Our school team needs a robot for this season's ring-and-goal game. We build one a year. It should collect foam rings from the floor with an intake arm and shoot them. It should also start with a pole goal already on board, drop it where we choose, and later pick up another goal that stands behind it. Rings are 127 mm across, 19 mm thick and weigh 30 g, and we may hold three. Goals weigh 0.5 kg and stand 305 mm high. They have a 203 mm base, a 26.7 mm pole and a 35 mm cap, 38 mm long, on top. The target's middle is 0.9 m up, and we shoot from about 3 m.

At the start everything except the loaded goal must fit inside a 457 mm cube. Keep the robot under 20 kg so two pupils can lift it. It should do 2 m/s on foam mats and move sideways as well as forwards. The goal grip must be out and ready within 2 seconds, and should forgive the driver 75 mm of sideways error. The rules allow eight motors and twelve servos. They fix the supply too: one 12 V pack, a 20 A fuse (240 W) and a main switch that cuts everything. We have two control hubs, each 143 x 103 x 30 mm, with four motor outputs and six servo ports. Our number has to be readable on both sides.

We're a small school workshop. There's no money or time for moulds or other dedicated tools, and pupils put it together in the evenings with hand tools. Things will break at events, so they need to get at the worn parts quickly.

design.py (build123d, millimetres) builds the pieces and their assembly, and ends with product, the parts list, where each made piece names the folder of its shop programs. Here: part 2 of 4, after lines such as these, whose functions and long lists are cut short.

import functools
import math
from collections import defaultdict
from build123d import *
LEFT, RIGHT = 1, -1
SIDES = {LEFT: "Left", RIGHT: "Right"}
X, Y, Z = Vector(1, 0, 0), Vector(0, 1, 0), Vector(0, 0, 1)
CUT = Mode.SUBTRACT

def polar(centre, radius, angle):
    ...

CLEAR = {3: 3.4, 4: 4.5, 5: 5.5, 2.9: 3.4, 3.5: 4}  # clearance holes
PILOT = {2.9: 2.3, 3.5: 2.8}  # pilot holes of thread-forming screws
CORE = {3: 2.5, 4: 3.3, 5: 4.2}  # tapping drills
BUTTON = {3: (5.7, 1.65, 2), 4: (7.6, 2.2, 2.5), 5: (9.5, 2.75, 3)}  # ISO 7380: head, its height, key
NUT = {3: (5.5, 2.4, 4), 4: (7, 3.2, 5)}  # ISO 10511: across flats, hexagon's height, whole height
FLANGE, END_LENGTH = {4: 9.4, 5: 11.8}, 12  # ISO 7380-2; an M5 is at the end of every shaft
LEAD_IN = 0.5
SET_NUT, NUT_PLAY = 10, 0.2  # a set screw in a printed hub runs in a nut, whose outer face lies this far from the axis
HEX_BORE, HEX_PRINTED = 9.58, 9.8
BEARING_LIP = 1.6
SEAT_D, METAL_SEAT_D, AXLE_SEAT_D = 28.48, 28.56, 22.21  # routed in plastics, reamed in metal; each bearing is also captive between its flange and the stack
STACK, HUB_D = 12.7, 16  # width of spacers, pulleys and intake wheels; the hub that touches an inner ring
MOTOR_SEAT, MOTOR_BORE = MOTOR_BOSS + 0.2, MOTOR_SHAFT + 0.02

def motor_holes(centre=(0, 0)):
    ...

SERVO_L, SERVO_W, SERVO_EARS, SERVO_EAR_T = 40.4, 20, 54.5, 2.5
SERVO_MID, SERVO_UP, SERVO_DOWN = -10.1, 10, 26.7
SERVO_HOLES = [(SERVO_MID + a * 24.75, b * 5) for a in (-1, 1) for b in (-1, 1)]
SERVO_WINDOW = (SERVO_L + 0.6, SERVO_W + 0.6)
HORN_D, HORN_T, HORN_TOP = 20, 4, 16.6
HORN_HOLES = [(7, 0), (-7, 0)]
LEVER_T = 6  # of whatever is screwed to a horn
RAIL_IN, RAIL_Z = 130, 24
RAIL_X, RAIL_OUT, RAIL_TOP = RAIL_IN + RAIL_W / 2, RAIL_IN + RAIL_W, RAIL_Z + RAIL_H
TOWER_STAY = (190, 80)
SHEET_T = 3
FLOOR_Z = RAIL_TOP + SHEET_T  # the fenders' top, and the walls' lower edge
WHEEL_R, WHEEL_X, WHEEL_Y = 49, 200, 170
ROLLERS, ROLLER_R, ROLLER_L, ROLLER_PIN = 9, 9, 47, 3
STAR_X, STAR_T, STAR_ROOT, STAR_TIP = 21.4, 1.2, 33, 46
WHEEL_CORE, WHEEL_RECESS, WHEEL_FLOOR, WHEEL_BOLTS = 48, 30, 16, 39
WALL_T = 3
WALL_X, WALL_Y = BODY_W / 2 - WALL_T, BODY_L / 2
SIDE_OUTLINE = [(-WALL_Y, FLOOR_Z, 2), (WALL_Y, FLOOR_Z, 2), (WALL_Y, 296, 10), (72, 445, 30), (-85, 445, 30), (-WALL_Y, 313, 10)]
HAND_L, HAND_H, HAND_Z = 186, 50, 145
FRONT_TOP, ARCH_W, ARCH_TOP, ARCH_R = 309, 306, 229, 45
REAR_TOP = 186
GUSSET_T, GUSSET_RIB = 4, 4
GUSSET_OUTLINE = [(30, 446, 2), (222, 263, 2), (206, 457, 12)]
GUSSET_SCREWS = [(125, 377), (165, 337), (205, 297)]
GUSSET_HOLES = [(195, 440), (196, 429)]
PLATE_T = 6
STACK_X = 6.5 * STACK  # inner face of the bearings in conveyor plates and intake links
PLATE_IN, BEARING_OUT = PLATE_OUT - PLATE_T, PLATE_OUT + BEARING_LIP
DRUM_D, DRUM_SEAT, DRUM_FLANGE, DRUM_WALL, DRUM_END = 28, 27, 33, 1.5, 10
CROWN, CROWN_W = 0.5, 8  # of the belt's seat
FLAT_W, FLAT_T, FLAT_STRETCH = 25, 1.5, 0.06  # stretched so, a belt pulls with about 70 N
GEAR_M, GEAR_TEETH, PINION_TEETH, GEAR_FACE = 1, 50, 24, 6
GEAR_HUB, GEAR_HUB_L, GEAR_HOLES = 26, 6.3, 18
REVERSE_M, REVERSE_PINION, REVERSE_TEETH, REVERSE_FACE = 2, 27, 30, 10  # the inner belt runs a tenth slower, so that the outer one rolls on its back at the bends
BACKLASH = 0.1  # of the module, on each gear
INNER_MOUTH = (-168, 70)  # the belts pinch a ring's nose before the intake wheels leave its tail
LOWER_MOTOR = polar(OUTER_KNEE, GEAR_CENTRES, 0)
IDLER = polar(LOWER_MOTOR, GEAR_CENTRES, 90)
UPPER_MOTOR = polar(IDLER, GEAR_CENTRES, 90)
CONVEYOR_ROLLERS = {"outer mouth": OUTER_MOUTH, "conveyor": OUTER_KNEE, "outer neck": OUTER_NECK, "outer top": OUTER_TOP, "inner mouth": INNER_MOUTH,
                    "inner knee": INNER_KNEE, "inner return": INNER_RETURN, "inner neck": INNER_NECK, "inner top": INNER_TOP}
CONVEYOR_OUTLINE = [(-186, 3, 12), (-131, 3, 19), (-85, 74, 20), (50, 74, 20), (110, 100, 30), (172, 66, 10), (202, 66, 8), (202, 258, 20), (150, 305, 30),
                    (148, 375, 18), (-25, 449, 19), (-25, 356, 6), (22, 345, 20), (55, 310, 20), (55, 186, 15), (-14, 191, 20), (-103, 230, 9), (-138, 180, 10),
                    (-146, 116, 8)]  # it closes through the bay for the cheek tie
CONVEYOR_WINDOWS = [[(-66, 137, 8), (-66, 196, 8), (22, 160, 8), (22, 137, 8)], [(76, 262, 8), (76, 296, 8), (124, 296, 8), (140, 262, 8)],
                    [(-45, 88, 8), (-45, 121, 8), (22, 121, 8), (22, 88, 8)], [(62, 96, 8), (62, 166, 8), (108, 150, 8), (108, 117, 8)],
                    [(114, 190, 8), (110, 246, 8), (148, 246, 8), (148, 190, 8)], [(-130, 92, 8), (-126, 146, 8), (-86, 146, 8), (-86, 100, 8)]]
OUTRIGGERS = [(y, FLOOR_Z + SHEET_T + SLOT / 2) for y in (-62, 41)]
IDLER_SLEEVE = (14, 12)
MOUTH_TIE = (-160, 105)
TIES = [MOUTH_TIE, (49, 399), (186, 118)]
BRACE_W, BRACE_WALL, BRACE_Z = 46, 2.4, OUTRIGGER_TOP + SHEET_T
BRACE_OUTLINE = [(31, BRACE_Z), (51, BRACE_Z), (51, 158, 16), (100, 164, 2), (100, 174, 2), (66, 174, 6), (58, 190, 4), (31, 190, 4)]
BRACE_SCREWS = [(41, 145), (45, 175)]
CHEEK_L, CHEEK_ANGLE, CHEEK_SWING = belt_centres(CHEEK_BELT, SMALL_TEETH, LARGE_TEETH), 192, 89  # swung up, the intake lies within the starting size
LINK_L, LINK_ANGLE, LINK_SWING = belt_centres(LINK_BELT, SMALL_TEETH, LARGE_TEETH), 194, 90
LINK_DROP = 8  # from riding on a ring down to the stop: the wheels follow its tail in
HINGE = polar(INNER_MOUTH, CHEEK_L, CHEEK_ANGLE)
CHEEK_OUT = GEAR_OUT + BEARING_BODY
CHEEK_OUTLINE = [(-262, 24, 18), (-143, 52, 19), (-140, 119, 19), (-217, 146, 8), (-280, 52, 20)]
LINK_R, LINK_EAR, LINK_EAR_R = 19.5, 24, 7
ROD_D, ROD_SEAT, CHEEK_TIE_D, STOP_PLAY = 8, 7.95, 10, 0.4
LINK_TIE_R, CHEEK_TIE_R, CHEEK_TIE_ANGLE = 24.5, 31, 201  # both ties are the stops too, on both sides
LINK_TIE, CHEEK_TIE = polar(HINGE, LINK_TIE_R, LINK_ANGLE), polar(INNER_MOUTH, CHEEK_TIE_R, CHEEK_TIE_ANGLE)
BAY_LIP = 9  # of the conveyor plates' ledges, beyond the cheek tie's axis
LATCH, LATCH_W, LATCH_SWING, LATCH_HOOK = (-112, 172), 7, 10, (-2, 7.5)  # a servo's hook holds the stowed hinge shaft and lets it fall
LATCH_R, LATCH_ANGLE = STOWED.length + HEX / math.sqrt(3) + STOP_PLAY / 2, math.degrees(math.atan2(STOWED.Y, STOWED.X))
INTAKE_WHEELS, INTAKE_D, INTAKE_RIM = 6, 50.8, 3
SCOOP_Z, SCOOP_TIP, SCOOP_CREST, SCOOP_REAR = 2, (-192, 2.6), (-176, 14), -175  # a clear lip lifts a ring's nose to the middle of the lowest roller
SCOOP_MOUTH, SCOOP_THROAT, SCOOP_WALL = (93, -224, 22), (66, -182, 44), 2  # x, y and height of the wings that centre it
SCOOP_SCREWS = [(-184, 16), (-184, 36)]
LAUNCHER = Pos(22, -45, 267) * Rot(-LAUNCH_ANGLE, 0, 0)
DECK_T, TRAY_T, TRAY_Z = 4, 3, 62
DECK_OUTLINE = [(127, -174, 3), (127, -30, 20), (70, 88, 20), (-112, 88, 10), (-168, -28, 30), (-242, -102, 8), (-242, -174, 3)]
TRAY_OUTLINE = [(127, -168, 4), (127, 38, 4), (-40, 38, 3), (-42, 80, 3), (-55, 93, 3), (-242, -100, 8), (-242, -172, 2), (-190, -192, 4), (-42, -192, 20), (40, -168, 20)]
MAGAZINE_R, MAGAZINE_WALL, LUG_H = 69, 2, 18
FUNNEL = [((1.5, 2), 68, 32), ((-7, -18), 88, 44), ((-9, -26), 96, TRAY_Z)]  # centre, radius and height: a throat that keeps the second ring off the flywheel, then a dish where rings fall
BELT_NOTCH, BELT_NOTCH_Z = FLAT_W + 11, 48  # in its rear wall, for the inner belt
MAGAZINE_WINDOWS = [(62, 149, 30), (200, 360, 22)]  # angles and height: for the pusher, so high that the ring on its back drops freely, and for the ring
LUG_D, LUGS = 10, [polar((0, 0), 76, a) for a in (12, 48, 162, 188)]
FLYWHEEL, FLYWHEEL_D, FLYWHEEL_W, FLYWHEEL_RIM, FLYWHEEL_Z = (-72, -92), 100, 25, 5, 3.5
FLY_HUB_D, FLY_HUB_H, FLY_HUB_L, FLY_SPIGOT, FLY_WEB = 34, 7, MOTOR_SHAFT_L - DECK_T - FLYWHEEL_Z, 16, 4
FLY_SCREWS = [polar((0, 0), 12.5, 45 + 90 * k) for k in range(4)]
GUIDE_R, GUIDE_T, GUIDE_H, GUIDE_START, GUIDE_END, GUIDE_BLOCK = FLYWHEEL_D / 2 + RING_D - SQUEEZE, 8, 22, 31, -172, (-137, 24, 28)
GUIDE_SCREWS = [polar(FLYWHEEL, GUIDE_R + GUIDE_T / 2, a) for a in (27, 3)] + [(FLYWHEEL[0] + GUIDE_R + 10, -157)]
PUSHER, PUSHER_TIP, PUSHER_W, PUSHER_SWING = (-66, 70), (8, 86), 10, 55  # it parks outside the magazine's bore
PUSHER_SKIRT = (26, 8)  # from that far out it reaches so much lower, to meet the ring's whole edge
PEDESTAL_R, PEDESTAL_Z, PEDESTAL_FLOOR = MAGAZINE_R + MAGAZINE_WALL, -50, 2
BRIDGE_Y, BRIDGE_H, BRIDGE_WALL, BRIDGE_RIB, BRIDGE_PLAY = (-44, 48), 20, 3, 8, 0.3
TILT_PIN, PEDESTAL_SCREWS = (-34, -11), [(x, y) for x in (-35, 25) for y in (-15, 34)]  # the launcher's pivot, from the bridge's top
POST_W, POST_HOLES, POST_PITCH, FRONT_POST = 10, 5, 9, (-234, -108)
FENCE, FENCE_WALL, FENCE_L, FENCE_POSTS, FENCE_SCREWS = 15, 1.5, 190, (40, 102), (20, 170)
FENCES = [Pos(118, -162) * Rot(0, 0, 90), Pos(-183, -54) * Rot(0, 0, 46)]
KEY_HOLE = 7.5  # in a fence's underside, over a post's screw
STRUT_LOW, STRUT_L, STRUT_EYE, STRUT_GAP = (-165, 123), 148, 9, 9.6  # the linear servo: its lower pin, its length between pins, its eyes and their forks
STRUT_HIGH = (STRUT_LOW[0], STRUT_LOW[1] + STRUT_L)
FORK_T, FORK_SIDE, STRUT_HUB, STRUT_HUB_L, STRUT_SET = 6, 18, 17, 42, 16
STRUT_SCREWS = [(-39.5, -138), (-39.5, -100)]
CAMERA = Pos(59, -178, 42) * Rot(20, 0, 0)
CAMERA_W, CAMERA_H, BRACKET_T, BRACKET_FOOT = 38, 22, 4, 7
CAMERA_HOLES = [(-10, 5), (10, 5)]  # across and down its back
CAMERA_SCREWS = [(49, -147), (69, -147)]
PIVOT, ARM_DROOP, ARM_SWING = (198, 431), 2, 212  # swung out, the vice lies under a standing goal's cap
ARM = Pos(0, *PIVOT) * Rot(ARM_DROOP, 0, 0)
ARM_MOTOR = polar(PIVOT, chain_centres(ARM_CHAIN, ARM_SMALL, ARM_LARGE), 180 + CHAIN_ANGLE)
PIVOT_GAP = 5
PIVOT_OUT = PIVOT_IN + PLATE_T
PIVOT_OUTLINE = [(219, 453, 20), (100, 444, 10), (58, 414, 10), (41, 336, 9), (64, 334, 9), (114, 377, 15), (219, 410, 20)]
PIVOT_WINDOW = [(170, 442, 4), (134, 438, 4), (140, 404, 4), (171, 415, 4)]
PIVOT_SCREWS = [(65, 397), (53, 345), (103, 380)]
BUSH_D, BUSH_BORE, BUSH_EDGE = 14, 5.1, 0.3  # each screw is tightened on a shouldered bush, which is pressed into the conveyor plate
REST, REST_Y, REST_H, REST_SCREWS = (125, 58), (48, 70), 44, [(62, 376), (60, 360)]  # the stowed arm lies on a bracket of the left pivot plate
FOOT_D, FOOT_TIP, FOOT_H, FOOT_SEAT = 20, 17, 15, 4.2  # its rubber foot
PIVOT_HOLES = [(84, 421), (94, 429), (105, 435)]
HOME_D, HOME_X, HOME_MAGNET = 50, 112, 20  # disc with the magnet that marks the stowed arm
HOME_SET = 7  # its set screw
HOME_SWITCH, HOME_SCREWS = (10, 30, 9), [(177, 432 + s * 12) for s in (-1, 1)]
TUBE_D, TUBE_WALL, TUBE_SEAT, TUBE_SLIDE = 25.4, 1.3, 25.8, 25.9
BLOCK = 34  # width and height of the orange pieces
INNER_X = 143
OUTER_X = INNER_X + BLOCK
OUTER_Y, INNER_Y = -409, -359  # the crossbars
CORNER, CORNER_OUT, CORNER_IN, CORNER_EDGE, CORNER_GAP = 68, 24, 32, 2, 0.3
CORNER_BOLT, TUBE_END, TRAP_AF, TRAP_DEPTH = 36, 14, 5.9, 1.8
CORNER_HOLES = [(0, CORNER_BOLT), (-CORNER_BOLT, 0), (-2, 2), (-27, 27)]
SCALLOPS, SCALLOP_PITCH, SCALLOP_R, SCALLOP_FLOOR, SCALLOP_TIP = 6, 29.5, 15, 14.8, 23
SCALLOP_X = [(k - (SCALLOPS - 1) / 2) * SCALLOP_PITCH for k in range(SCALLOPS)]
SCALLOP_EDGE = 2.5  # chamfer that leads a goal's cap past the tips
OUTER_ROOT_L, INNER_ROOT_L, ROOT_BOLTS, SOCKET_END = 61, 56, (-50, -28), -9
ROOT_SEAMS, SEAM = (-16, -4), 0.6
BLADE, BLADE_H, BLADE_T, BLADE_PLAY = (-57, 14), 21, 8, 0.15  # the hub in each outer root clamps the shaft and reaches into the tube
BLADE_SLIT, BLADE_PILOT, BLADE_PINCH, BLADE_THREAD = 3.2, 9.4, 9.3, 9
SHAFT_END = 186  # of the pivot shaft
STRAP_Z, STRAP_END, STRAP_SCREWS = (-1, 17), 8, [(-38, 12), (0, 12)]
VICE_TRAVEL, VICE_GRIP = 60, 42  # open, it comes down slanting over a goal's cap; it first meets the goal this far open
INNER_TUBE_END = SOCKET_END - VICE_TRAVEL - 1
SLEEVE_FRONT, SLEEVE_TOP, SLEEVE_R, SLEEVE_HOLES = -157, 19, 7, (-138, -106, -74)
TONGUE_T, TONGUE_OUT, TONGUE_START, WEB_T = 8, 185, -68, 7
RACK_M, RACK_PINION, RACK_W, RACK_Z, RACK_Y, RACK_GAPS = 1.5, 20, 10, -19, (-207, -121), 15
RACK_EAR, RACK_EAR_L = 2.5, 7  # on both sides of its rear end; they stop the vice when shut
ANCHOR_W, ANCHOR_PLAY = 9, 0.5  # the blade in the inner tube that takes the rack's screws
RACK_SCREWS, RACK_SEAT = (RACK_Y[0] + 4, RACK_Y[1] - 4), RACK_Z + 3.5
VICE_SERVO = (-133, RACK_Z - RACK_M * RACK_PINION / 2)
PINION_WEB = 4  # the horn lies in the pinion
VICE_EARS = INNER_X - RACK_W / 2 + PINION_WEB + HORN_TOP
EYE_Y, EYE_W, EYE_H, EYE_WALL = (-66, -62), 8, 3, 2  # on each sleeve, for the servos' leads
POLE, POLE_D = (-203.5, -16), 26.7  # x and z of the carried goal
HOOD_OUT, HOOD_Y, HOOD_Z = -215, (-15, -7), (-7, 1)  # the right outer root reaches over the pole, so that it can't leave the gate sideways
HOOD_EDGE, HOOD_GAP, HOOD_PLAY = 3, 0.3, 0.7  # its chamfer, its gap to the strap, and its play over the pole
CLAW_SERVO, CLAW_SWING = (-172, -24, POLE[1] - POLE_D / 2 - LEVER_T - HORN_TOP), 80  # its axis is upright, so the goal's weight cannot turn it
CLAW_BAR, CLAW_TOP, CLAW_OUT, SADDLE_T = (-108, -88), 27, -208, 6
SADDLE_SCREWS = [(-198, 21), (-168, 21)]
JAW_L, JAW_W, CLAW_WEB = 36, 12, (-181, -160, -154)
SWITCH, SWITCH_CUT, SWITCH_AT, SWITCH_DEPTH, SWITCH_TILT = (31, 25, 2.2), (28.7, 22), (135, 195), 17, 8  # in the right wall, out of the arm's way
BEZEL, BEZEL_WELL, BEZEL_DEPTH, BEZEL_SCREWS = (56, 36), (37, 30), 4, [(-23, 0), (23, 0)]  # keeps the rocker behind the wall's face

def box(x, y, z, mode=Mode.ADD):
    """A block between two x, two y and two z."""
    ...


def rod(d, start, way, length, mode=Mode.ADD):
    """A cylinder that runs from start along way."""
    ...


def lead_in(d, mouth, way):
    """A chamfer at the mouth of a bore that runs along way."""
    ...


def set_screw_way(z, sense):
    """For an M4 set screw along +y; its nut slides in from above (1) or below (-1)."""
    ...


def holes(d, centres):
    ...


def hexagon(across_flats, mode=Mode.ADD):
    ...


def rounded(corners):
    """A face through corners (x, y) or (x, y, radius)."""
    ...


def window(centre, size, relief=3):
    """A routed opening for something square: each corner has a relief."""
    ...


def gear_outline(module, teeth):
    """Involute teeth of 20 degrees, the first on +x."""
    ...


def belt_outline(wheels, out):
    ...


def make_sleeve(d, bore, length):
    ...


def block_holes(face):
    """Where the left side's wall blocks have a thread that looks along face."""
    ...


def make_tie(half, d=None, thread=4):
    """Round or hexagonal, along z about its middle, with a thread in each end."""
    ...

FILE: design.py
def make_cheek_tie():
    return make_tie(CHEEK_OUT - PLATE_T, CHEEK_TIE_D, 5)


def make_tilt_pin():
    return make_tie(PLATE_IN, ROD_D)


def make_idler_sleeve():
    return make_sleeve(*IDLER_SLEEVE, 2 * STACK_X)


def make_shaft_spacer():
    with BuildPart() as spacer:
        with BuildSketch():
            Circle(HUB_D / 2)
            hexagon(HEX_PRINTED, CUT)
        extrude(amount=STACK / 2, both=True)
    return spacer.part


# ======== Mecanum wheels; z is the axle and points outward

ROLLER_CIRCLE = WHEEL_R - ROLLER_R


def roller_places(hand):
    return [Rot(0, 0, 360 * k / ROLLERS - 90) * Pos(ROLLER_CIRCLE, 0, 0) * Rot(45 * hand, 0, 0) for k in range(ROLLERS)]


def make_mecanum_frame(hand):
    """Two pressed stars with bent ears, the roller pins and the hub."""
    ear, slant = ROLLER_L / 2 + 0.3, math.sqrt(0.5)
    fold = (STAR_X + STAR_T / 2) / slant - ear - STAR_T / 2  # from the pin to the bend, along the ear
    tip = (ear + STAR_T - fold) * slant + 0.3
    with BuildPart() as frame:
        Cylinder(WHEEL_CORE / 2, 2 * (STAR_X + STAR_T + 1))
        for end in (-1, 1):
            with BuildSketch(Plane.XY.offset(end * (STAR_X + STAR_T / 2))):
                Circle(STAR_ROOT + 3)
                with PolarLocations(0, ROLLERS, -90):
                    tooth = [(STAR_ROOT - 3, tip), (STAR_TIP, tip), (STAR_TIP, tip - 4), (STAR_ROOT + 2, -3)]
                    add(rounded([(x, -hand * end * y) for x, y in tooth]))
            extrude(amount=STAR_T / 2, both=True)
            for place in roller_places(hand):
                with BuildSketch(Plane(place).offset(end * (ear + STAR_T / 2))):
                    add(rounded([(x, hand * end * y, r) for x, y, r in ((-9, fold, 0), (4.8, fold, 0), (4.8, -4.5, 4), (-5, -4.5, 3))]))
                extrude(amount=STAR_T / 2, both=True)
        with Locations(*roller_places(hand)):
            Cylinder(ROLLER_PIN / 2, 2 * ear + 1)
            with Locations((0, 0, ear + STAR_T + 1), (0, 0, -ear - STAR_T - 1)):
                Cylinder(2.5, 2.2)  # the pins' nuts
        with Locations((0, 0, STAR_X + STAR_T + 1.2)), PolarLocations(WHEEL_BOLTS / 2, 6):
            Cylinder(3, 2.4)  # bolts through the hub
        rod(HUB_D - 2, (0, 0, 0), -Z, WHEEL_X - RAIL_OUT - BEARING_LIP)
        rod(WHEEL_RECESS, (0, 0, WHEEL_FLOOR), Z, STAR_X, CUT)
        with BuildSketch():
            hexagon(HEX_BORE)
        extrude(amount=WHEEL_X - RAIL_IN, both=True, mode=CUT)
    return frame.part


def make_mecanum_roller():
    """A barrel whose outline follows the wheel's rim."""
    half = ROLLER_L / 2
    end = WHEEL_R - math.hypot(ROLLER_CIRCLE, half * math.sqrt(0.5)) - 0.1
    with BuildPart() as roller:
        with BuildSketch(Plane.XZ):
            with BuildLine():
                Polyline((end, -half), (ROLLER_PIN / 2 + 0.03, -half), (ROLLER_PIN / 2 + 0.03, half), (end, half))
                ThreePointArc((end, half), (ROLLER_R, 0), (end, -half))
            make_face()
        revolve(axis=Axis.Z)
    return roller.part


# ======== Walls

def make_side_wall(side):
    with BuildPart() as wall:
        with BuildSketch():
            add(rounded(SIDE_OUTLINE))
            with Locations((0, HAND_Z)):
                SlotOverall(HAND_L, HAND_H, mode=CUT)
            holes(CLEAR[4], [(p.Y, p.Z) for p in block_holes(X)])
            if side == RIGHT:
                with Locations(SWITCH_AT):
                    RectangleRounded(*BEZEL_WELL, 3, mode=CUT)
                    holes(CLEAR[2.9], BEZEL_SCREWS)
            holes(CLEAR[3], GUSSET_SCREWS)
        extrude(amount=WALL_T)
    return wall.part


def make_front_wall():
    """The intake folds up through its arch."""
    half = [(ARCH_W / 2, ARCH_TOP, ARCH_R), (ARCH_W / 2, FLOOR_Z, 2), (WALL_X, FLOOR_Z, 2), (WALL_X, FRONT_TOP, 2)]
    with BuildPart() as wall:
        with BuildSketch():
            add(rounded(half + [(-x, z, r) for x, z, r in half[::-1]]))
            holes(CLEAR[4], [(side * p.X, p.Z) for p in block_holes(-Y) for side in SIDES])
        extrude(amount=WALL_T)
    return wall.part


def make_rear_wall():
    with BuildPart() as wall:
        with BuildSketch():
            with Locations((0, (FLOOR_Z + REAR_TOP) / 2)):
                RectangleRounded(2 * WALL_X, REAR_TOP - FLOOR_Z, 2)
            holes(CLEAR[4], [(side * p.X, p.Z) for p in block_holes(Y) for side in SIDES])
        extrude(amount=WALL_T)
    return wall.part


def make_gusset(side):
    """Its outer face is at z = 0; a rib stiffens its upper edge."""
    with BuildPart() as gusset:
        with BuildSketch():
            add(rounded(GUSSET_OUTLINE))
            holes(CLEAR[3], GUSSET_SCREWS)
            holes(CLEAR[4], GUSSET_HOLES)
        extrude(amount=-side * GUSSET_T)
        with BuildSketch(Plane.XY.offset(-side * GUSSET_T)), Locations(*GUSSET_SCREWS):
            hexagon(TRAP_AF)
        extrude(amount=side * NUT[3][1], mode=CUT)
        with BuildSketch():
            add(rounded(GUSSET_OUTLINE))
            (y0, z0, _), _, (y1, z1, _) = GUSSET_OUTLINE
            add(rounded([(y0, z0 - GUSSET_T), (y1, z1 - GUSSET_T), (y1, z1 + GUSSET_T), (y0, z0 + GUSSET_T)]), mode=Mode.INTERSECT)
        extrude(amount=-side * (GUSSET_T + GUSSET_RIB))
    return gusset.part


# ======== Conveyor

def on_launcher(y, z):
    """A point of the launcher's side view, in the robot's."""
    point = (LAUNCHER * Pos(0, y, z)).position
    return (point.Y, point.Z)


TILT = on_launcher(TILT_PIN[0], PEDESTAL_Z + TILT_PIN[1])
LATCH_HOLES = [(LATCH[0] - x, LATCH[1] + y) for x, y in SERVO_HOLES]


def cheek_tie_bay():
    """The corners of the conveyor plate's nose. The cheek tie lies on the lower ledge at work, and meets the upper one when stowed."""
    inside, outside = CHEEK_TIE_R - CHEEK_TIE_D / 2 - STOP_PLAY, CHEEK_TIE_R + BAY_LIP
    ledge = lambda angle, sense, radius: polar(polar(INNER_MOUTH, radius, angle), CHEEK_TIE_D / 2, angle + 90 * sense)
    up, down = CHEEK_TIE_ANGLE - CHEEK_SWING, CHEEK_TIE_ANGLE
    return [(*ledge(up, -1, outside), 2), (*ledge(up, -1, inside), 4), (*polar(INNER_MOUTH, inside + 3, (up + down) / 2), 18), (*ledge(down, 1, inside), 4), (*ledge(down, 1, outside), 2)]


def make_conveyor_plate():
    with BuildPart() as plate:
        with BuildSketch():
            add(rounded(CONVEYOR_OUTLINE + cheek_tie_bay()))
            for corners in CONVEYOR_WINDOWS:
                add(rounded(corners), mode=CUT)
            window((LATCH[0] - SERVO_MID, LATCH[1]), SERVO_WINDOW)
            holes(SEAT_D, [*CONVEYOR_ROLLERS.values(), IDLER])
            holes(MOTOR_SEAT, [LOWER_MOTOR, UPPER_MOTOR])
            holes(3.2, motor_holes(LOWER_MOTOR) + motor_holes(UPPER_MOTOR) + LATCH_HOLES + SCOOP_SCREWS)
            holes(ROD_SEAT, PIVOT_SCREWS)
            holes(CLEAR[4], [*TIES, TILT])
            holes(CLEAR[5], [*OUTRIGGERS, TOWER_STAY])
            holes(CLEAR[3.5], BRACE_SCREWS)
        extrude(amount=PLATE_T)
    return plate.part


def make_conveyor_roller():
    """Hollow, with a flange at each end; the crown of its seat keeps the belt in the middle."""
    end, seat, valley, hollow = STACK_X - 1.5, FLAT_W / 2 + 1, DRUM_SEAT / 2 - CROWN, DRUM_D / 2 - DRUM_WALL
    outside = [(DRUM_SEAT / 2, CROWN_W / 2), (valley, seat), (DRUM_D / 2, seat + 1), (DRUM_D / 2, end - 5), (DRUM_FLANGE / 2, end - 2.5), (DRUM_FLANGE / 2, end),
               (HUB_D / 2, end), (HUB_D / 2, STACK_X), (0, STACK_X)]
    inside = [(valley - DRUM_WALL, seat + 1), (hollow, seat + 3), (hollow, STACK_X - DRUM_END - hollow), (0, STACK_X - DRUM_END)]
    with BuildPart() as roller:
        with BuildSketch(Plane.XZ):
            for half, mode in ((outside, Mode.ADD), (inside, CUT)):
                Polygon(*[(r, -z) for r, z in half[::-1]], *half, align=None, mode=mode)
        revolve(axis=Axis.Z)
        with BuildSketch():
            hexagon(HEX_PRINTED)
        extrude(amount=STACK_X, both=True, mode=CUT)
        for way in (Z, -Z):
            lead_in(HEX_PRINTED + LEAD_IN, way * -STACK_X, way)
    return roller.part


def make_motor_gear():
    """Its outer face is at z = 0; the set screw points along -y."""
    with BuildPart() as gear:
        extrude(gear_outline(GEAR_M, GEAR_TEETH), amount=-GEAR_FACE)
        rod(GEAR_HUB, (0, 0, -GEAR_FACE), -Z, GEAR_HUB_L)
        with BuildSketch():
            Circle(MOTOR_BORE / 2)
            with PolarLocations(GEAR_HOLES / 2, 4, 45):
                Circle(1.5)
        extrude(amount=-GEAR_FACE - GEAR_HUB_L, mode=CUT)
        rod(4, (0, 0, -GEAR_FACE - GEAR_HUB_L / 2), Y, GEAR_HUB, CUT)
    return gear.part


def make_pinion():
    with BuildPart() as pinion:
        extrude(gear_outline(GEAR_M, PINION_TEETH), amount=-GEAR_FACE)
        rod(HUB_D, (0, 0, 0), -Z, STACK)
        with BuildSketch():
            hexagon(HEX_BORE)
        extrude(amount=-STACK, mode=CUT)
    return pinion.part


def make_reversing_gear(teeth):
    with BuildPart() as gear:
        extrude(gear_outline(REVERSE_M, teeth), amount=REVERSE_FACE)
        rod(HUB_D, (0, 0, 0), Z, STACK)
        with BuildSketch():
            hexagon(HEX_PRINTED)
            with PolarLocations(16, 6):
                Circle(5)
        extrude(amount=STACK, mode=CUT)
    return gear.part


def make_tower_brace():
    """It stands on the rear outrigger and keeps the conveyor plate upright."""
    with BuildPart() as brace:
        extrude(rounded(BRACE_OUTLINE), amount=BRACE_W)
        with BuildSketch():
            add(rounded(BRACE_OUTLINE))
            offset(amount=-BRACE_WALL, kind=Kind.INTERSECTION)
            holes(LUG_D - 2, BRACE_SCREWS)
        extrude(amount=BRACE_W - BRACE_WALL, mode=CUT)
        for centre in BRACE_SCREWS:
            rod(PILOT[3.5], centre, Z, BRACE_W / 2, CUT)
    return brace.part


# ======== Intake

def make_intake_cheek():
    """The link tie floats freely in its slot, and meets the ends."""
    short = math.degrees(STOP_PLAY / 2 / LINK_TIE_R)
    low, high = LINK_ANGLE + LINK_DROP - short, LINK_ANGLE - LINK_SWING + short
    with BuildPart() as cheek:
        with BuildSketch():
            add(rounded(CHEEK_OUTLINE))
            holes(SEAT_D, [INNER_MOUTH, HINGE])
            holes(CLEAR[5], [CHEEK_TIE])
            SlotArc(Edge.make_three_point_arc(*[polar(HINGE, LINK_TIE_R, a) for a in (low, (low + high) / 2, high)]), ROD_D + STOP_PLAY, mode=CUT)
        extrude(amount=PLATE_T)
    return cheek.part


def make_intake_link():
    with BuildPart() as link:
        with BuildSketch():
            add(belt_outline([((0, 0), LINK_R), ((0, -LINK_EAR), LINK_EAR_R), ((LINK_L, 0), LINK_R)], 0))
            holes(SEAT_D, [(0, 0), (LINK_L, 0)])
            holes(ROD_SEAT, [(LINK_TIE_R, 0)])
            holes(CLEAR[4], [(0, -LINK_EAR)])
        extrude(amount=PLATE_T)
    return link.part


def make_intake_latch():
    """About the servo's axis. The hook's face is an arc about that axis too, so the intake's weight cannot turn it."""
    middle = LATCH_R + LATCH_W / 2
    with BuildPart() as hook:
        with BuildSketch():
            add(belt_outline([((0, 0), HORN_D / 2 + 1), (polar((0, 0), middle, LATCH_HOOK[1]), LATCH_W / 2 + 0.2)], 0))
            SlotArc(Edge.make_three_point_arc(*[polar((0, 0), middle, a) for a in (LATCH_HOOK[0], 0, LATCH_HOOK[1])]), LATCH_W)
            holes(CLEAR[3], HORN_HOLES)
        extrude(amount=LEVER_T)
    return hook.part


def make_scoop():
    """A lip ahead of the lowest roller, between two wings; in the robot's coordinates."""
    (mouth, front, low), (throat, rear, high), tip_y, wide = SCOOP_MOUTH, SCOOP_THROAT, SCOOP_TIP[0], PLATE_IN
    with BuildPart() as scoop:
        for side in SIDES:
            with BuildSketch(Plane.XY.offset(SCOOP_Z)):
                inside = [(mouth, front), (throat, rear), (throat, SCOOP_CREST[0])]
                outside = [(wide, SCOOP_CREST[0]), (wide, tip_y), (throat + SCOOP_WALL + (mouth - throat) * (tip_y - rear) / (front - rear), tip_y), (mouth + SCOOP_WALL, front)]
                add(rounded([(side * x, y) for x, y in inside + outside]))
            extrude(amount=high - SCOOP_Z)
        with BuildSketch(Plane.YZ):
            add(rounded([(front, low), (tip_y, high), (front, high)]))
        extrude(amount=2 * wide, both=True, mode=CUT)
        with BuildSketch(Plane.YZ):
            add(rounded([(tip_y, SCOOP_Z), (SCOOP_REAR, SCOOP_Z), (SCOOP_REAR, SCOOP_CREST[1]), SCOOP_CREST, SCOOP_TIP]))
        extrude(amount=wide, both=True)
        for side in SIDES:
            for centre in SCOOP_SCREWS:
                rod(PILOT[2.9], (side * wide, *centre), X * -side, 10, CUT)
    return scoop.part


def make_intake_wheel():
    with BuildPart() as wheel:
        with BuildSketch():
            Circle(INTAKE_D / 2)
            with PolarLocations(INTAKE_D / 2 - INTAKE_RIM - 6.5, 6):
                Circle(6.5, mode=CUT)
            with PolarLocations(INTAKE_D / 2 - INTAKE_RIM - 2, 6, 30):
                Circle(2, mode=CUT)
            hexagon(HEX_BORE, CUT)
        extrude(amount=STACK / 2, both=True)
    return wheel.part


# ======== Launcher

POSTS = [tuple((fence * Pos(s, 0)).position)[:2] for fence in FENCES for s in FENCE_POSTS] + [FRONT_POST]
FENCE_HOLES = [tuple((fence * Pos(s, 0)).position)[:2] for fence in FENCES for s in FENCE_SCREWS]
PUSHER_HOLES = [(PUSHER[0] + x, PUSHER[1] + y) for x, y in SERVO_HOLES]


def make_deck():
    with BuildPart() as deck:
        with BuildSketch():
            add(rounded(DECK_OUTLINE))
            holes(MOTOR_SEAT, [FLYWHEEL])
            holes(3.2, motor_holes(FLYWHEEL) + PUSHER_HOLES)
            holes(CLEAR[3.5], LUGS + POSTS + GUIDE_SCREWS + STRUT_SCREWS)
            window((PUSHER[0] + SERVO_MID, PUSHER[1]), SERVO_WINDOW)
        extrude(amount=DECK_T)
    return deck.part


def make_tray():
    """It lies on the magazine's rim and overhangs it, so that no ledge catches a ring."""
    centre, radius, _ = FUNNEL[-1]
    with BuildPart() as tray:
        with BuildSketch():
            add(rounded(TRAY_OUTLINE))
            holes(2 * radius - 1, [centre])
            holes(CLEAR[3.5], POSTS)
            holes(CLEAR[2.9], CAMERA_SCREWS + FENCE_HOLES)
        extrude(amount=TRAY_T)
    return tray.part


def make_magazine():
    """Rings fall from the conveyor into its dish, slide back and stack three high in the bore; only the lowest passes the front window."""
    middle = -LAUNCHER.position.X
    with BuildPart() as magazine:
        for wall, mode in ((MAGAZINE_WALL, Mode.ADD), (0, CUT)):
            for centre, radius, z in [((0, 0), MAGAZINE_R, 0), *FUNNEL]:
                with BuildSketch(Plane.XY.offset(z - wall if 0 < z < TRAY_Z else z)), Locations(centre):
                    Circle(radius + wall)
            loft(ruled=True, mode=mode)
        with BuildSketch():
            with Locations(*LUGS):
                Circle(LUG_D / 2 + 1)
            holes(PILOT[3.5], LUGS)
        extrude(amount=LUG_H)
        for start, end, high in MAGAZINE_WINDOWS:
            extrude(rounded([(0, 0)] + [polar((0, 0), 2 * MAGAZINE_R, start + (end - start) * k / 3) for k in range(4)]), amount=high, mode=CUT)
        rod(FLYWHEEL_D + 6, FLYWHEEL, Z, FLYWHEEL_Z + FLYWHEEL_W + 2, CUT)
        box((middle - BELT_NOTCH / 2, middle + BELT_NOTCH / 2), (0, 2 * MAGAZINE_R), (BELT_NOTCH_Z, TRAY_Z), CUT)
    return magazine.part


def make_guide():
    """The wall along which the flywheel rolls the ring."""
    face, (block_y, block_w, block_h) = FLYWHEEL[0] + GUIDE_R, GUIDE_BLOCK
    with BuildPart() as guide:
        with BuildSketch():
            with BuildLine():
                for radius in (GUIDE_R, GUIDE_R + GUIDE_T):
                    CenterArc(FLYWHEEL, radius, 0, GUIDE_START)
                CenterArc(polar(FLYWHEEL, GUIDE_R + GUIDE_T / 2, GUIDE_START), GUIDE_T / 2, GUIDE_START, 180)
                Polyline((face, FLYWHEEL[1]), (face, block_y), (face + GUIDE_T, block_y), (face + GUIDE_T, FLYWHEEL[1]))
            make_face()
        extrude(amount=GUIDE_H, dir=Z)
        extrude(rounded([(face, block_y), (face, GUIDE_END, 4), (face + block_w, GUIDE_END, 4), (face + block_w, block_y, 4)]), amount=block_h)
        for centre, depth in zip(GUIDE_SCREWS, (GUIDE_H - 6, GUIDE_H - 6, block_h)):
            rod(PILOT[3.5], centre, Z, depth, CUT)
    return guide.part


def make_pusher():
    """About the servo's axis."""
    tip, (start, low) = (PUSHER_TIP[0] - PUSHER[0], PUSHER_TIP[1] - PUSHER[1]), PUSHER_SKIRT
    with BuildPart() as finger:
        with BuildSketch(Plane.XY.offset(-low)):
            add(belt_outline([((0, 0), HORN_D / 2 + 1), (tip, PUSHER_W / 2)], 0))
            holes(CLEAR[3], HORN_HOLES)
        extrude(amount=low + LEVER_T)
        rod(2 * start, (0, 0, 0), -Z, low, CUT)
    return finger.part


def make_pedestal():
    """The black drum under the deck; its floor is at z = 0."""
    high = -DECK_T - PEDESTAL_Z
    with BuildPart() as drum:
        rod(2 * PEDESTAL_R, (0, 0, 0), Z, high)
        with BuildSketch(Plane.XY.offset(high)), Locations(*LUGS):
            Circle(LUG_D / 2 + 1.5)
        extrude(amount=-PLATE_T)
        rod(2 * (PEDESTAL_R - MAGAZINE_WALL), (0, 0, PEDESTAL_FLOOR), Z, high, CUT)
        for centre in PEDESTAL_SCREWS:
            rod(LUG_D, centre, Z, 14)
            rod(PILOT[3.5], centre, Z, 14, CUT)
        for centre in LUGS:
            rod(CLEAR[3.5], centre, Z, high, CUT)
    return drum.part


def make_bridge():
    """A ribbed tray that rocks on the tilt pin between the conveyor plates, with its top at z = 0 and the robot's x."""
    half, bore, (pin_y, pin_z) = PLATE_IN - BRIDGE_PLAY, ROD_D + BRIDGE_PLAY, TILT_PIN
    with BuildPart() as bridge:
        box((-half, half), BRIDGE_Y, (-BRIDGE_H, 0))
        for y in ((BRIDGE_Y[0] + BRIDGE_WALL, BRIDGE_RIB), (BRIDGE_RIB + BRIDGE_WALL, BRIDGE_Y[1] - BRIDGE_WALL)):
            box((BRIDGE_WALL - half, half - BRIDGE_WALL), y, (-BRIDGE_H, -BRIDGE_WALL), CUT)
        for side in SIDES:
            box((side * half, side * (half - 14)), (BRIDGE_Y[0], 2 * pin_y - BRIDGE_Y[0]), (-BRIDGE_H, 0))
        with BuildSketch(Plane.YZ), Locations(TILT_PIN):
            Circle(bore / 2)
            Rectangle(bore / 2, bore / 2, rotation=45, align=Align.MAX)  # a teardrop, on the side that bears nothing
        extrude(amount=half, both=True, mode=CUT)
        for way in (X, -X):
            lead_in(bore, way * -half + Vector(0, pin_y, pin_z), way)
        for x, y in PEDESTAL_SCREWS:
            rod(CLEAR[3.5], (x + LAUNCHER.position.X, y, 0), -Z, BRIDGE_WALL, CUT)
    return bridge.part


def make_post():
    with BuildPart() as post:
        with BuildSketch():
            RectangleRounded(POST_W, POST_W, 1)
            Circle(PILOT[3.5] / 2, mode=CUT)
        extrude(amount=TRAY_Z)
        for k in range(POST_HOLES):
            rod(3, (-POST_W / 2, 0, TRAY_Z / 2 + (k - POST_HOLES // 2) * POST_PITCH), X, POST_W, CUT)
    return post.part


FENCE_DRILLED = [(x, KEY_HOLE) for x in FENCE_POSTS] + [(x, PILOT[2.9]) for x in FENCE_SCREWS]


def make_fence():
    """A square tube along x, screwed from below."""
    with BuildPart() as tube:
        with BuildSketch(Plane.YZ):
            Rectangle(FENCE, FENCE)
            Rectangle(FENCE - 2 * FENCE_WALL, FENCE - 2 * FENCE_WALL, mode=CUT)
        extrude(amount=FENCE_L)
        for x, d in FENCE_DRILLED:
            rod(d, (x, 0, 0), -Z, FENCE, CUT)
    return tube.part


def make_strut_foot():
    """The linear servo's lower fork, about the tie that it sits on; its set screw points along -y."""
    pin = (STRUT_LOW[0] - MOUTH_TIE[0], STRUT_LOW[1] - MOUTH_TIE[1])
    with BuildPart() as foot:
        with BuildSketch():
            add(belt_outline([((0, 0), STRUT_HUB / 2 - 0.5), (pin, 7)], 0))
            holes(4.2, [pin])
        extrude(amount=STRUT_GAP / 2 + FORK_T, both=True)
        box((-STRUT_HUB, STRUT_HUB), (pin[1] - STRUT_EYE / 2 - 1, 2 * pin[1]), (-STRUT_GAP / 2, STRUT_GAP / 2), CUT)
        Cylinder(STRUT_HUB / 2, STRUT_HUB_L)
        box((-6, 6), (0, SET_NUT + 3), (STRUT_GAP / 2 + FORK_T, STRUT_HUB_L / 2))
        set_screw_way(STRUT_SET, 1)
        with BuildSketch():
            hexagon(HEX_PRINTED)
        extrude(amount=STRUT_HUB_L, both=True, mode=CUT)
    return foot.part

def make_strut_head():
    """The upper fork, under the deck and in the launcher's coordinates."""
    pin, front, rear = (LAUNCHER.inverse() * Pos(0, *STRUT_HIGH)).position, STRUT_SCREWS[0][1] - 6, STRUT_SCREWS[1][1] + 6
    with BuildPart() as head:
        with BuildSketch(Plane.YZ.offset(pin.X - STRUT_GAP / 2 - FORK_SIDE)):
            add(rounded([(front, -DECK_T), (front, -DECK_T - 16, 3), (pin.Y, pin.Z - 11, 10), (rear, -DECK_T - 16, 3), (rear, -DECK_T)]))
            holes(4.2, [(pin.Y, pin.Z)])
        extrude(amount=FORK_SIDE + STRUT_GAP + FORK_T)
        box((pin.X - STRUT_GAP / 2, pin.X + STRUT_GAP / 2), (front, rear), (2 * pin.Z, -DECK_T - FORK_T), CUT)
        for x, y in STRUT_SCREWS:
            rod(PILOT[3.5], (x, y, -DECK_T), -Z, 14, CUT)
    return head.part


def make_flywheel():
    """A soft tread on a rigid rim, slanted spokes, and a web that is bolted to the hub."""
    with BuildPart() as wheel:
        with BuildSketch():
            Circle(FLYWHEEL_D / 2)
            Circle(FLYWHEEL_D / 2 - FLYWHEEL_RIM, mode=CUT)
            with PolarLocations(0.33 * FLYWHEEL_D, 12):
                Rectangle(0.33 * FLYWHEEL_D, 2.5, rotation=35)
            Circle(FLY_HUB_D / 2 + 7)
            Circle(FLY_HUB_D / 2 + 0.5, mode=CUT)
        extrude(amount=FLYWHEEL_W)
        with BuildSketch(Plane.XY.offset(FLY_HUB_H)):
            Circle(FLY_HUB_D / 2 + 1)
            Circle(FLY_SPIGOT / 2 + 0.05, mode=CUT)
            holes(CLEAR[3], FLY_SCREWS)
        extrude(amount=FLY_WEB)
    return wheel.part


def make_flywheel_hub():
    with BuildPart() as hub:
        with BuildSketch(Plane.XZ):
            top, bore = FLY_HUB_L, MOTOR_BORE / 2
            Polygon((bore, 0), (FLY_HUB_D / 2, 0), (FLY_HUB_D / 2, FLY_HUB_H), (FLY_SPIGOT / 2, FLY_HUB_H), (FLY_SPIGOT / 2, top - LEAD_IN), (FLY_SPIGOT / 2 - LEAD_IN, top), (bore, top), align=None)
        revolve(axis=Axis.Z)
        with BuildSketch(), Locations(*FLY_SCREWS):
            Circle(1.5)
        extrude(amount=FLY_HUB_H, mode=CUT)
        rod(4, (0, 0, FLY_HUB_H / 2), Y, FLY_HUB_D, CUT)
    return hub.part


def make_camera():
    """It looks along -y."""
    with BuildPart() as camera:
        Box(CAMERA_W, CAMERA_W, CAMERA_H)
        fillet(camera.edges(), 3)
        rod(14, (0, -CAMERA_W / 2, 0), Y, 2, CUT)
        rod(8, (0, 0.5 - CAMERA_W / 2, 0), Y, 2)  # lens
        for x, down in CAMERA_HOLES:
            rod(3, (x, CAMERA_W / 2, -down), -Y, 8, CUT)
    return camera.part


def make_camera_bracket():
    """Under the tray, in the launcher's coordinates."""
    back, foot, rear = Plane(CAMERA * Pos(0, CAMERA_W / 2, 0) * Rot(-90, 0, 0)), TRAY_Z - BRACKET_FOOT, CAMERA_SCREWS[0][1] + 6
    level = lambda out, z: (back.from_local_coords((0, 0, out)).Z - z) / -back.y_dir.Z  # how far down the back that height lies
    corner = lambda out, down, radius: (*tuple(back.from_local_coords((0, down, out)))[1:], radius)
    with BuildPart() as bracket:
        with BuildSketch(Plane.YZ.offset(CAMERA.position.X)):
            add(rounded([corner(0, level(0, TRAY_Z), 1.5), corner(0, CAMERA_H / 2, 1.5), corner(BRACKET_T, CAMERA_H / 2, 1.5), corner(BRACKET_T, level(BRACKET_T, foot), 1),
                         (rear, foot, 1), (rear, TRAY_Z)]))
        extrude(amount=CAMERA_W / 2 - 3, both=True)
        for centre in CAMERA_HOLES:
            rod(CLEAR[3], back.from_local_coords(centre), back.z_dir, BRACKET_T, CUT)
        for x, y in CAMERA_SCREWS:
            rod(PILOT[2.9], (x, y, TRAY_Z), -Z, BRACKET_FOOT, CUT)
    return bracket.part


# ======== Arm

def make_pivot_plate():
    with BuildPart() as plate:
        with BuildSketch():
            add(rounded(PIVOT_OUTLINE))
            add(rounded(PIVOT_WINDOW), mode=CUT)
            holes(METAL_SEAT_D, [PIVOT])
            holes(MOTOR_SEAT, [ARM_MOTOR])
            holes(3.2, motor_holes(ARM_MOTOR) + PIVOT_HOLES)
            holes(5, PIVOT_SCREWS)
            holes(4, REST_SCREWS)
            holes(3, HOME_SCREWS)
        extrude(amount=PLATE_T)
    return plate.part


def make_pivot_spacer():
    """Its shoulder lies on the pivot plate at z = 0, and its spigot fills the conveyor plate."""
    with BuildPart() as bush:
        rod(ROD_D, (0, 0, 0), Z, PIVOT_GAP + PLATE_T)
        chamfer(bush.edges().sort_by(Axis.Z)[-1], BUSH_EDGE)
        rod(BUSH_D, (0, 0, 0), Z, PIVOT_GAP)
        rod(BUSH_BORE, (0, 0, 0), Z, PIVOT_GAP + PLATE_T, CUT)
    return bush.part


UNDERSIDE = (ARM * Pos(0, 0, -BLOCK / 2)).position
REST_Z = round(UNDERSIDE.Z + (REST[1] - FOOT_TIP / 2 - UNDERSIDE.Y) * math.tan(math.radians(ARM_DROOP)) - FOOT_H, 1)


def make_arm_rest():
    """It holds the rubber foot under the stowed arm's left sleeve; in the robot's coordinates."""
    out = REST[0] + FOOT_D / 2
    with BuildPart() as rest:
        with BuildSketch(Plane.XZ.offset(-REST_Y[1])):
            add(rounded([(PIVOT_OUT, REST_Z), (PIVOT_OUT, REST_Z - REST_H), (PIVOT_OUT + 12, REST_Z - REST_H, 3), (out, REST_Z - 16, 3), (out, REST_Z)]))
        extrude(amount=REST_Y[1] - REST_Y[0])
        rod(PILOT[3.5], (*REST, REST_Z), -Z, 13, CUT)
        for centre in REST_SCREWS:
            rod(CLEAR[4], (PIVOT_OUT, *centre), X, LUG_D, CUT)
            rod(BUTTON[4][0] + 1, (PIVOT_OUT + LUG_D, *centre), X, BLOCK, CUT)
    return rest.part


PIVOT_STACK = (PIVOT_OUT + BEARING_LIP, INNER_X - BLOCK / 2)  # between a pivot bearing and the inner root


def make_home_disc():
    """It fills the right side's stack, and holds the magnet; its set screw points along -y."""
    with BuildPart() as disc:
        rod(HOME_D, (0, 0, 0), Z, PIVOT_STACK[1] - HOME_X)
        chamfer(disc.edges().filter_by(GeomType.CIRCLE), 1)
        rod(HUB_D, (0, 0, 0), Z, PIVOT_STACK[1] - PIVOT_STACK[0])
        with BuildSketch():
            hexagon(HEX_PRINTED)
        extrude(amount=BLOCK, mode=CUT)
        rod(6.1, (-HOME_MAGNET, 0, PIVOT_STACK[1] - HOME_X), -Z, 3, CUT)
        set_screw_way(HOME_SET, -1)
    return disc.part


def make_magnet():
    with BuildPart() as magnet:
        rod(6, (0, 0, 0), Z, 3)
    return magnet.part


def make_home_switch():
    wide, long, high = HOME_SWITCH
    with BuildPart() as switch:
        with BuildSketch():
            RectangleRounded(wide, long, 2)
            holes(3.2, [(0, z - PIVOT[1] - 1) for _, z in HOME_SCREWS])
        extrude(amount=SHEET_T)
        box((-wide / 2, wide / 2), (-8, 8), (0, high))
    return switch.part


OUTER_START, INNER_START, FIRST_BOLT = OUTER_Y + TUBE_END, INNER_Y + TUBE_END, CORNER_BOLT - TUBE_END
TUBES = {"Outer tube": (SOCKET_END - OUTER_START, [FIRST_BOLT] + [y - OUTER_START for y in ROOT_BOLTS]),
         "Inner tube": (INNER_TUBE_END - INNER_START, [FIRST_BOLT], [y - INNER_START for y in RACK_SCREWS]),
         "Outer crossbar": (2 * (OUTER_X - TUBE_END), [FIRST_BOLT, 2 * (OUTER_X - TUBE_END) - FIRST_BOLT]),
         "Inner crossbar": (2 * (INNER_X - TUBE_END), [FIRST_BOLT, *[INNER_X - TUBE_END + x for x in SCALLOP_X], 2 * (INNER_X - TUBE_END) - FIRST_BOLT])}


def make_tube(length, through, under=()):
    """Along y from 0, with holes along z, through or in its underside."""
    with BuildPart() as tube:
        rod(TUBE_D, (0, 0, 0), Y, length)
        rod(TUBE_D - 2 * TUBE_WALL, (0, 0, 0), Y, length, CUT)
        for y in through:
            rod(CLEAR[3], (0, y, -TUBE_D), Z, 2 * TUBE_D, CUT)
        for y in under:
            rod(CLEAR[3], (0, y, -TUBE_D), Z, TUBE_D, CUT)
    return tube.part


def make_outer_tube():
    return make_tube(*TUBES["Outer tube"])


def make_inner_tube():
    return make_tube(*TUBES["Inner tube"])


def make_outer_crossbar():
    return make_tube(*TUBES["Outer crossbar"])


def make_inner_crossbar():
    return make_tube(*TUBES["Inner crossbar"])


def bolt_way(centres, traps=(1, -1)):
    """M3 clearance through an orange piece, with a pocket for the head or the nut in its upper and lower face."""
    for x, y in centres:
        rod(CLEAR[3], (x, y, -BLOCK), Z, 2 * BLOCK, CUT)
    for way in traps:
        with BuildSketch(Plane.XY.offset(way * BLOCK / 2)) as pockets, Locations(*centres):
            hexagon(TRAP_AF)
        extrude(pockets.sketch, amount=-way * TRAP_DEPTH, mode=CUT)


def make_corner_half():
    """The upper half; the tubes' axes meet at the origin and run along +y and -x. Turned about its diagonal it is the lower half."""
    near, far = BLOCK / 2, CORNER - BLOCK / 2
    with BuildPart() as half:
        with BuildSketch(Plane.XY.offset(CORNER_GAP / 2)):
            Polygon((near - CORNER_OUT, -near), (near, CORNER_OUT - near), (near, far), (CORNER_IN - far, far), (-far, far - CORNER_IN), (-far, -near), align=None)
        extrude(amount=(BLOCK - CORNER_GAP) / 2)
        chamfer(half.edges().group_by(Axis.Z)[-1], CORNER_EDGE)
        chamfer(half.edges().group_by(Axis.Z)[0], 0.8)
        for way in (Y, -X):
            rod(TUBE_D, way * (TUBE_END - 0.3), way, CORNER, CUT)
        bolt_way(CORNER_HOLES, traps=(1,))
    return half.part


def make_scalloped_bar():
    """The vice's moving jaw: a pole finds one of six seats."""
    half = INNER_X - CORNER + BLOCK / 2 - 0.3
    with BuildPart() as bar:
        with BuildSketch():
            Polygon((-half, -SCALLOP_TIP), (half, -SCALLOP_TIP), (half, BLOCK / 2 - 2), (-half, BLOCK / 2 - 2), align=None)
            holes(2 * SCALLOP_R, [(x, -SCALLOP_FLOOR - SCALLOP_R) for x in SCALLOP_X])
        extrude(amount=BLOCK / 2, both=True)
        for way in (Z, -Z):
            with Locations(*[Plane(Vector(x, -SCALLOP_FLOOR - SCALLOP_R) + way * BLOCK / 2, z_dir=-way).location for x in SCALLOP_X]):
                Cone(SCALLOP_R + SCALLOP_EDGE + 1, SCALLOP_R - 1, 2 * (SCALLOP_EDGE + 2), mode=CUT)
        rod(TUBE_SEAT, (-half, 0, 0), X, 2 * half, CUT)
        for way in (X, -X):
            lead_in(TUBE_SEAT, way * -half, way)
        bolt_way([(x, 0) for x in SCALLOP_X])
    return bar.part


def root_body(length, bore):
    """A block about the pivot, round at the rear, with a socket for a tube and the hexagon bore."""
    with BuildSketch(Plane.YZ) as outline:
        add(rounded([(-length, -BLOCK / 2), (BLOCK / 2, -BLOCK / 2, 14), (BLOCK / 2, BLOCK / 2, 14), (-length, BLOCK / 2)]))
    body = extrude(outline.sketch, amount=BLOCK / 2, both=True)
    chamfer([e for e in body.edges() if abs(e.center().X) > BLOCK / 2 - 0.1 and e.center().Y > 0.1 - length], 1.5)
    rod(bore, (0, SOCKET_END, 0), -Y, length, CUT)
    lead_in(bore, (0, -length, 0), Y)
    with BuildSketch(Plane.YZ) as bore_outline:
        hexagon(HEX_PRINTED)
    extrude(bore_outline.sketch, amount=BLOCK, both=True, mode=CUT)
    for way in (X, -X):
        lead_in(HEX_PRINTED + LEAD_IN, way * -BLOCK / 2, way)


def make_inner_root():
    with BuildPart() as root:
        root_body(INNER_ROOT_L, TUBE_SLIDE)
        rod(4, (-BLOCK / 2, -35, 0), X, BLOCK, CUT)  # shows the tube's end
    return root.part


def blade_outline(play=0):
    return rounded([(y, way * (BLADE_H / 2 + play), 2 + play) for y, way in ((BLADE[0], -1), (BLADE[1] + play, -1), (BLADE[1] + play, 1), (BLADE[0], 1))])


def make_arm_hub(blank=False):
    """An upright plate in the arm's y and z. Its slit end is drawn onto the shaft, and the root's screws pull its blade from above and below; the blank has a round bore."""
    with BuildPart() as hub:
        with BuildSketch():
            add(blade_outline())
            Circle(BLADE_PILOT / 2, mode=CUT) if blank else hexagon(HEX_BORE, CUT)
            with Locations((BLADE[1], 0)):
                Rectangle(2 * BLADE[1], BLADE_SLIT, mode=CUT)
        extrude(amount=BLADE_T)
        if not blank:
            for y in ROOT_BOLTS:
                rod(CORE[3], (y, -BLADE_H / 2, BLADE_T / 2), Y, BLADE_H, CUT)
                for way in (Y, -Y):
                    rod(3, Vector(y, 0, BLADE_T / 2) + way * BLADE_H / 2, -way, BLADE_THREAD, CUT)
            for d, way in ((3, Y), (CLEAR[3], -Y)):
                rod(d, (BLADE_PINCH, 0, BLADE_T / 2), way, BLADE_H, CUT)
    return hub.part


def make_outer_root(side):
    with BuildPart() as root:
        root_body(OUTER_ROOT_L, TUBE_SEAT)
        extrude(Plane.YZ * blade_outline(BLADE_PLAY), amount=BLADE_T / 2 + BLADE_PLAY, both=True, mode=CUT)
        with Locations(Plane((0, SOCKET_END, 0), z_dir=Y).location):  # the socket tapers into the hub's pocket, so that it prints without support
            Cone(TUBE_SEAT / 2, TUBE_SEAT / 2 + SOCKET_END, -SOCKET_END, align=(Align.CENTER, Align.CENTER, Align.MIN), mode=CUT)
        rod(BUTTON[3][0] + 0.7, (0, BLADE_PINCH, 0), -Z, BLOCK, CUT)  # for the hub's pinch screw
        with BuildSketch(Plane.YZ), Locations(*[(y, BLOCK / 2) for y in ROOT_SEAMS]):
            RegularPolygon(SEAM, 4)
        extrude(amount=BLOCK, both=True, mode=CUT)
        bolt_way([(0, y) for y in ROOT_BOLTS], traps=(1,))
        rod(FLANGE[5] + 1, (side * (SHAFT_END - OUTER_X), 0, 0), X * side, BLOCK, CUT)
        for y, z in STRAP_SCREWS:
            rod(PILOT[2.9], (side * BLOCK / 2, y, z), X * -side, 8, CUT)
        if side == RIGHT:
            face, tip, (low, top), neck = -BLOCK / 2, HOOD_OUT + OUTER_X, HOOD_Z, STRAP_Z[0] - HOOD_GAP
            strap, front = face - SHEET_T - HOOD_GAP, HOOD_Y[0] + tip - face
            with BuildSketch(Plane.XZ.offset(-HOOD_Y[1])):
                Polygon((face, low), (face, neck), (strap, neck), (strap + neck - top, top), (tip + HOOD_EDGE, top), (tip, top - HOOD_EDGE), (tip, low), align=None)
                holes(POLE_D + 2 * HOOD_PLAY, [(POLE[0] + OUTER_X, POLE[1])])
            extrude(amount=HOOD_Y[1] - front)
            with BuildSketch():  # the hood tapers into the root, so that it prints without support
                Polygon((face, front), (tip, HOOD_Y[0]), (tip, front), align=None)
            extrude(amount=BLOCK, both=True, mode=CUT)
            rod(POLE_D + 0.6, (POLE[0] + OUTER_X, BLOCK, POLE[1]), -Y, 4 * BLOCK, CUT)  # channel for the carried pole
    return root.part


def make_root_strap():
    with BuildPart() as strap:
        with BuildSketch():
            add(rounded([(-OUTER_ROOT_L, STRAP_Z[0], 2), (-12, STRAP_Z[0], 2), (-4, 7, 2), (STRAP_END, 7, 4), (STRAP_END, STRAP_Z[1], 4), (-OUTER_ROOT_L, STRAP_Z[1], 2)]))
            holes(CLEAR[2.9], STRAP_SCREWS)
        extrude(amount=SHEET_T)
    return strap.part


def vice_servo_place(side):
    """Its output points inboard, and its long end rearward."""
    return Plane((side * VICE_EARS, *VICE_SERVO), x_dir=-Y, z_dir=X * -side).location


CLAW_PLACE = Plane(CLAW_SERVO, x_dir=Y, z_dir=Z).location


def servo_seat(place, face, way):
    """Window and pilot holes for a servo whose ears lie on the plane z = face of its own coordinates."""
    with BuildSketch(Plane(place).offset(face)) as seat:
        with Locations((SERVO_MID, 0)):
            Rectangle(*SERVO_WINDOW)
        with Locations(*SERVO_HOLES):
            Circle(PILOT[2.9] / 2)
    extrude(seat.sketch, amount=way * WEB_T, mode=CUT)


def make_guide_sleeve(side):
    """The inner tube slides in it. Its tongue is bolted under the roots and its web holds the vice's servo; the right one has the claw's bar and web too."""
    inner, outer, web, low = INNER_X - BLOCK / 2 - 1, INNER_X + BLOCK / 2, VICE_EARS - SERVO_EAR_T, -BLOCK / 2
    with BuildPart() as sleeve:
        with BuildSketch(Plane.XZ.offset(INNER_ROOT_L)):
            add(rounded([(side * inner, low), (side * outer, low), (side * outer, SLEEVE_TOP, 3), (side * inner, SLEEVE_TOP, SLEEVE_R)]))
        extrude(amount=-SLEEVE_FRONT - INNER_ROOT_L)
        box((side * (inner + 1), side * TONGUE_OUT), (TONGUE_START, 0), (low - TONGUE_T, low))
        box((side * (web - WEB_T), side * web), (SLEEVE_FRONT, VICE_SERVO[0] + 40), (VICE_SERVO[1] - 14, low))
        if side == RIGHT:
            box((-INNER_X - 8, CLAW_OUT), CLAW_BAR, (TUBE_D / 2 + 1.5, CLAW_TOP))
            along, seat = (CLAW_SERVO[1] - 40, CLAW_SERVO[1] + 20), CLAW_SERVO[2] + SERVO_EAR_T
            box(CLAW_WEB[1:], along, (seat, low - 1))
            box(CLAW_WEB[:2], along, (seat, seat + WEB_T))  # its window is open outward, for the jaw to pass
            servo_seat(CLAW_PLACE, SERVO_EAR_T, 1)
            for x, z in SADDLE_SCREWS:
                rod(PILOT[2.9], (x, CLAW_BAR[0], z), Y, 12, CUT)
        servo_seat(vice_servo_place(side), SERVO_EAR_T, 1)
        eye = lambda half: (side * (outer - half), side * (outer + half))
        box(eye(EYE_W / 2 + EYE_WALL), EYE_Y, (SLEEVE_TOP - 2 * EYE_WALL, SLEEVE_TOP + EYE_H + EYE_WALL))
        box(eye(EYE_W / 2), EYE_Y, (SLEEVE_TOP, SLEEVE_TOP + EYE_H), CUT)
        box(eye(1), EYE_Y, (SLEEVE_TOP, CLAW_TOP), CUT)
        rod(TUBE_SLIDE, (side * INNER_X, 0, 0), -Y, -SLEEVE_FRONT, CUT)
        lead_in(TUBE_SLIDE, (side * INNER_X, SLEEVE_FRONT, 0), Y)
        slot = lambda ear: (side * (INNER_X - RACK_W / 2 - ear - 0.5), side * (INNER_X + RACK_W / 2 + ear + 0.5))
        for ear, start in ((0, SLEEVE_FRONT), (RACK_EAR, RACK_Y[1] - RACK_EAR_L)):  # the rack's slot; the ends of its wide part are the stops
            box(slot(ear), (start, RACK_Y[1] + VICE_TRAVEL), (low - TONGUE_T, 0), CUT)
        box(slot(RACK_EAR), (RACK_Y[1] - RACK_EAR_L, RACK_Y[1] + 1), (-2 * BLOCK, 0), CUT)  # the ears' way in
        for y in ROOT_BOLTS:
            rod(CLEAR[3], (side * OUTER_X, y, low), -Z, TONGUE_T, CUT)
            rod(BUTTON[3][0] + 0.7, (side * OUTER_X, y, low - TONGUE_T), Z, TONGUE_T / 2, CUT)
        for y in SLEEVE_HOLES:
            rod(3, (side * INNER_X, y, 0), Z, CLAW_TOP, CUT)  # for dry lubricant
    return sleeve.part


def make_rack():
    """Under the inner tube, about the tube's axis and with the arm's y."""
    pitch, flank, root = math.pi * RACK_M, math.tan(math.radians(20)), RACK_Z + 1.25 * RACK_M
    gaps = [VICE_SERVO[0] + (1 - k) * pitch for k in range(RACK_GAPS + 1)]
    half = lambda z: pitch / 4 + BACKLASH * RACK_M / 2 + (RACK_Z - z) * flank
    with BuildPart() as rack:
        with BuildSketch(Plane.YZ):
            Polygon((RACK_Y[0], RACK_Z - RACK_M), (RACK_Y[1], RACK_Z - RACK_M), (RACK_Y[1], -10), (RACK_Y[0], -10), align=None)
            with Locations(*[(y, 0) for y in gaps]):
                Polygon((-half(RACK_Z - RACK_M), RACK_Z - RACK_M), (half(RACK_Z - RACK_M), RACK_Z - RACK_M), (half(root), root), (-half(root), root), align=None, mode=CUT)
        extrude(amount=RACK_W / 2, both=True)
        box((-RACK_W / 2 - RACK_EAR, RACK_W / 2 + RACK_EAR), (RACK_Y[1] - RACK_EAR_L, RACK_Y[1]), (RACK_SEAT, -10))
        rod(TUBE_D, (0, 0, 0), -Y, -RACK_Y[0], CUT)
        for y, end, gap in zip(RACK_SCREWS, RACK_Y, (gaps[-1], gaps[0])):
            rod(CLEAR[3], (0, y, 0), -Z, BLOCK, CUT)
            box((-RACK_W, RACK_W), (end, gap), (RACK_Z - RACK_M, RACK_SEAT), CUT)
    return rack.part


def make_rack_anchor():
    """It lies on the floor of the inner tube, flush with its end."""
    d, long = TUBE_D - 2 * TUBE_WALL - ANCHOR_PLAY, INNER_TUBE_END - RACK_Y[0] + 2
    with BuildPart() as anchor:
        with BuildSketch(Plane.XZ.offset(-INNER_TUBE_END)), Locations((0, -ANCHOR_PLAY / 2)):
            Circle(d / 2)
            Rectangle(ANCHOR_W, TUBE_D, mode=Mode.INTERSECT)
        extrude(amount=long)
        for along in ((RACK_SCREWS[0] + 6, RACK_SCREWS[1] - 6), (RACK_SCREWS[1] + 6, INNER_TUBE_END - 6)):
            box((-ANCHOR_W, ANCHOR_W), along, (-7, TUBE_D), CUT)
        for y in RACK_SCREWS:
            rod(PILOT[2.9], (0, y, -TUBE_D), Z, 2 * TUBE_D, CUT)
    return anchor.part


def make_rack_pinion():
    """It seats on the horn at z = 0."""
    with BuildPart() as pinion:
        with BuildSketch(Plane.XY.offset(PINION_WEB)):
            add(gear_outline(RACK_M, RACK_PINION))
            holes(CLEAR[3], HORN_HOLES)
            holes(5, [(0, 0)])
        extrude(amount=-RACK_W)
        rod(HORN_D + 0.3, (0, 0, 0), -Z, RACK_W, CUT)
    return pinion.part


def make_claw_saddle():
    """The fixed jaw, which keeps the pole's tip down; drawn in the arm's x and z."""
    with BuildPart() as saddle:
        with BuildSketch():
            add(rounded([(CLAW_OUT, CLAW_TOP, 2), (CLAW_OUT, POLE[1] + 11), (-191, POLE[1] + 11), (-191, 15, 4), (-162, 15, 2), (-162, CLAW_TOP, 2)]))
            holes(POLE_D, [POLE])
            holes(CLEAR[2.9], SADDLE_SCREWS)
        extrude(amount=SADDLE_T)
    return saddle.part


def make_claw_jaw():
    """The gate on which the pole lies, under the root's hood; about the servo's axis."""
    with BuildPart() as jaw:
        with BuildSketch():
            add(belt_outline([((0, 0), HORN_D / 2), ((0, JAW_L - JAW_W / 2), JAW_W / 2)], 0))
            holes(CLEAR[3], HORN_HOLES)
        extrude(amount=LEVER_T)
    return jaw.part
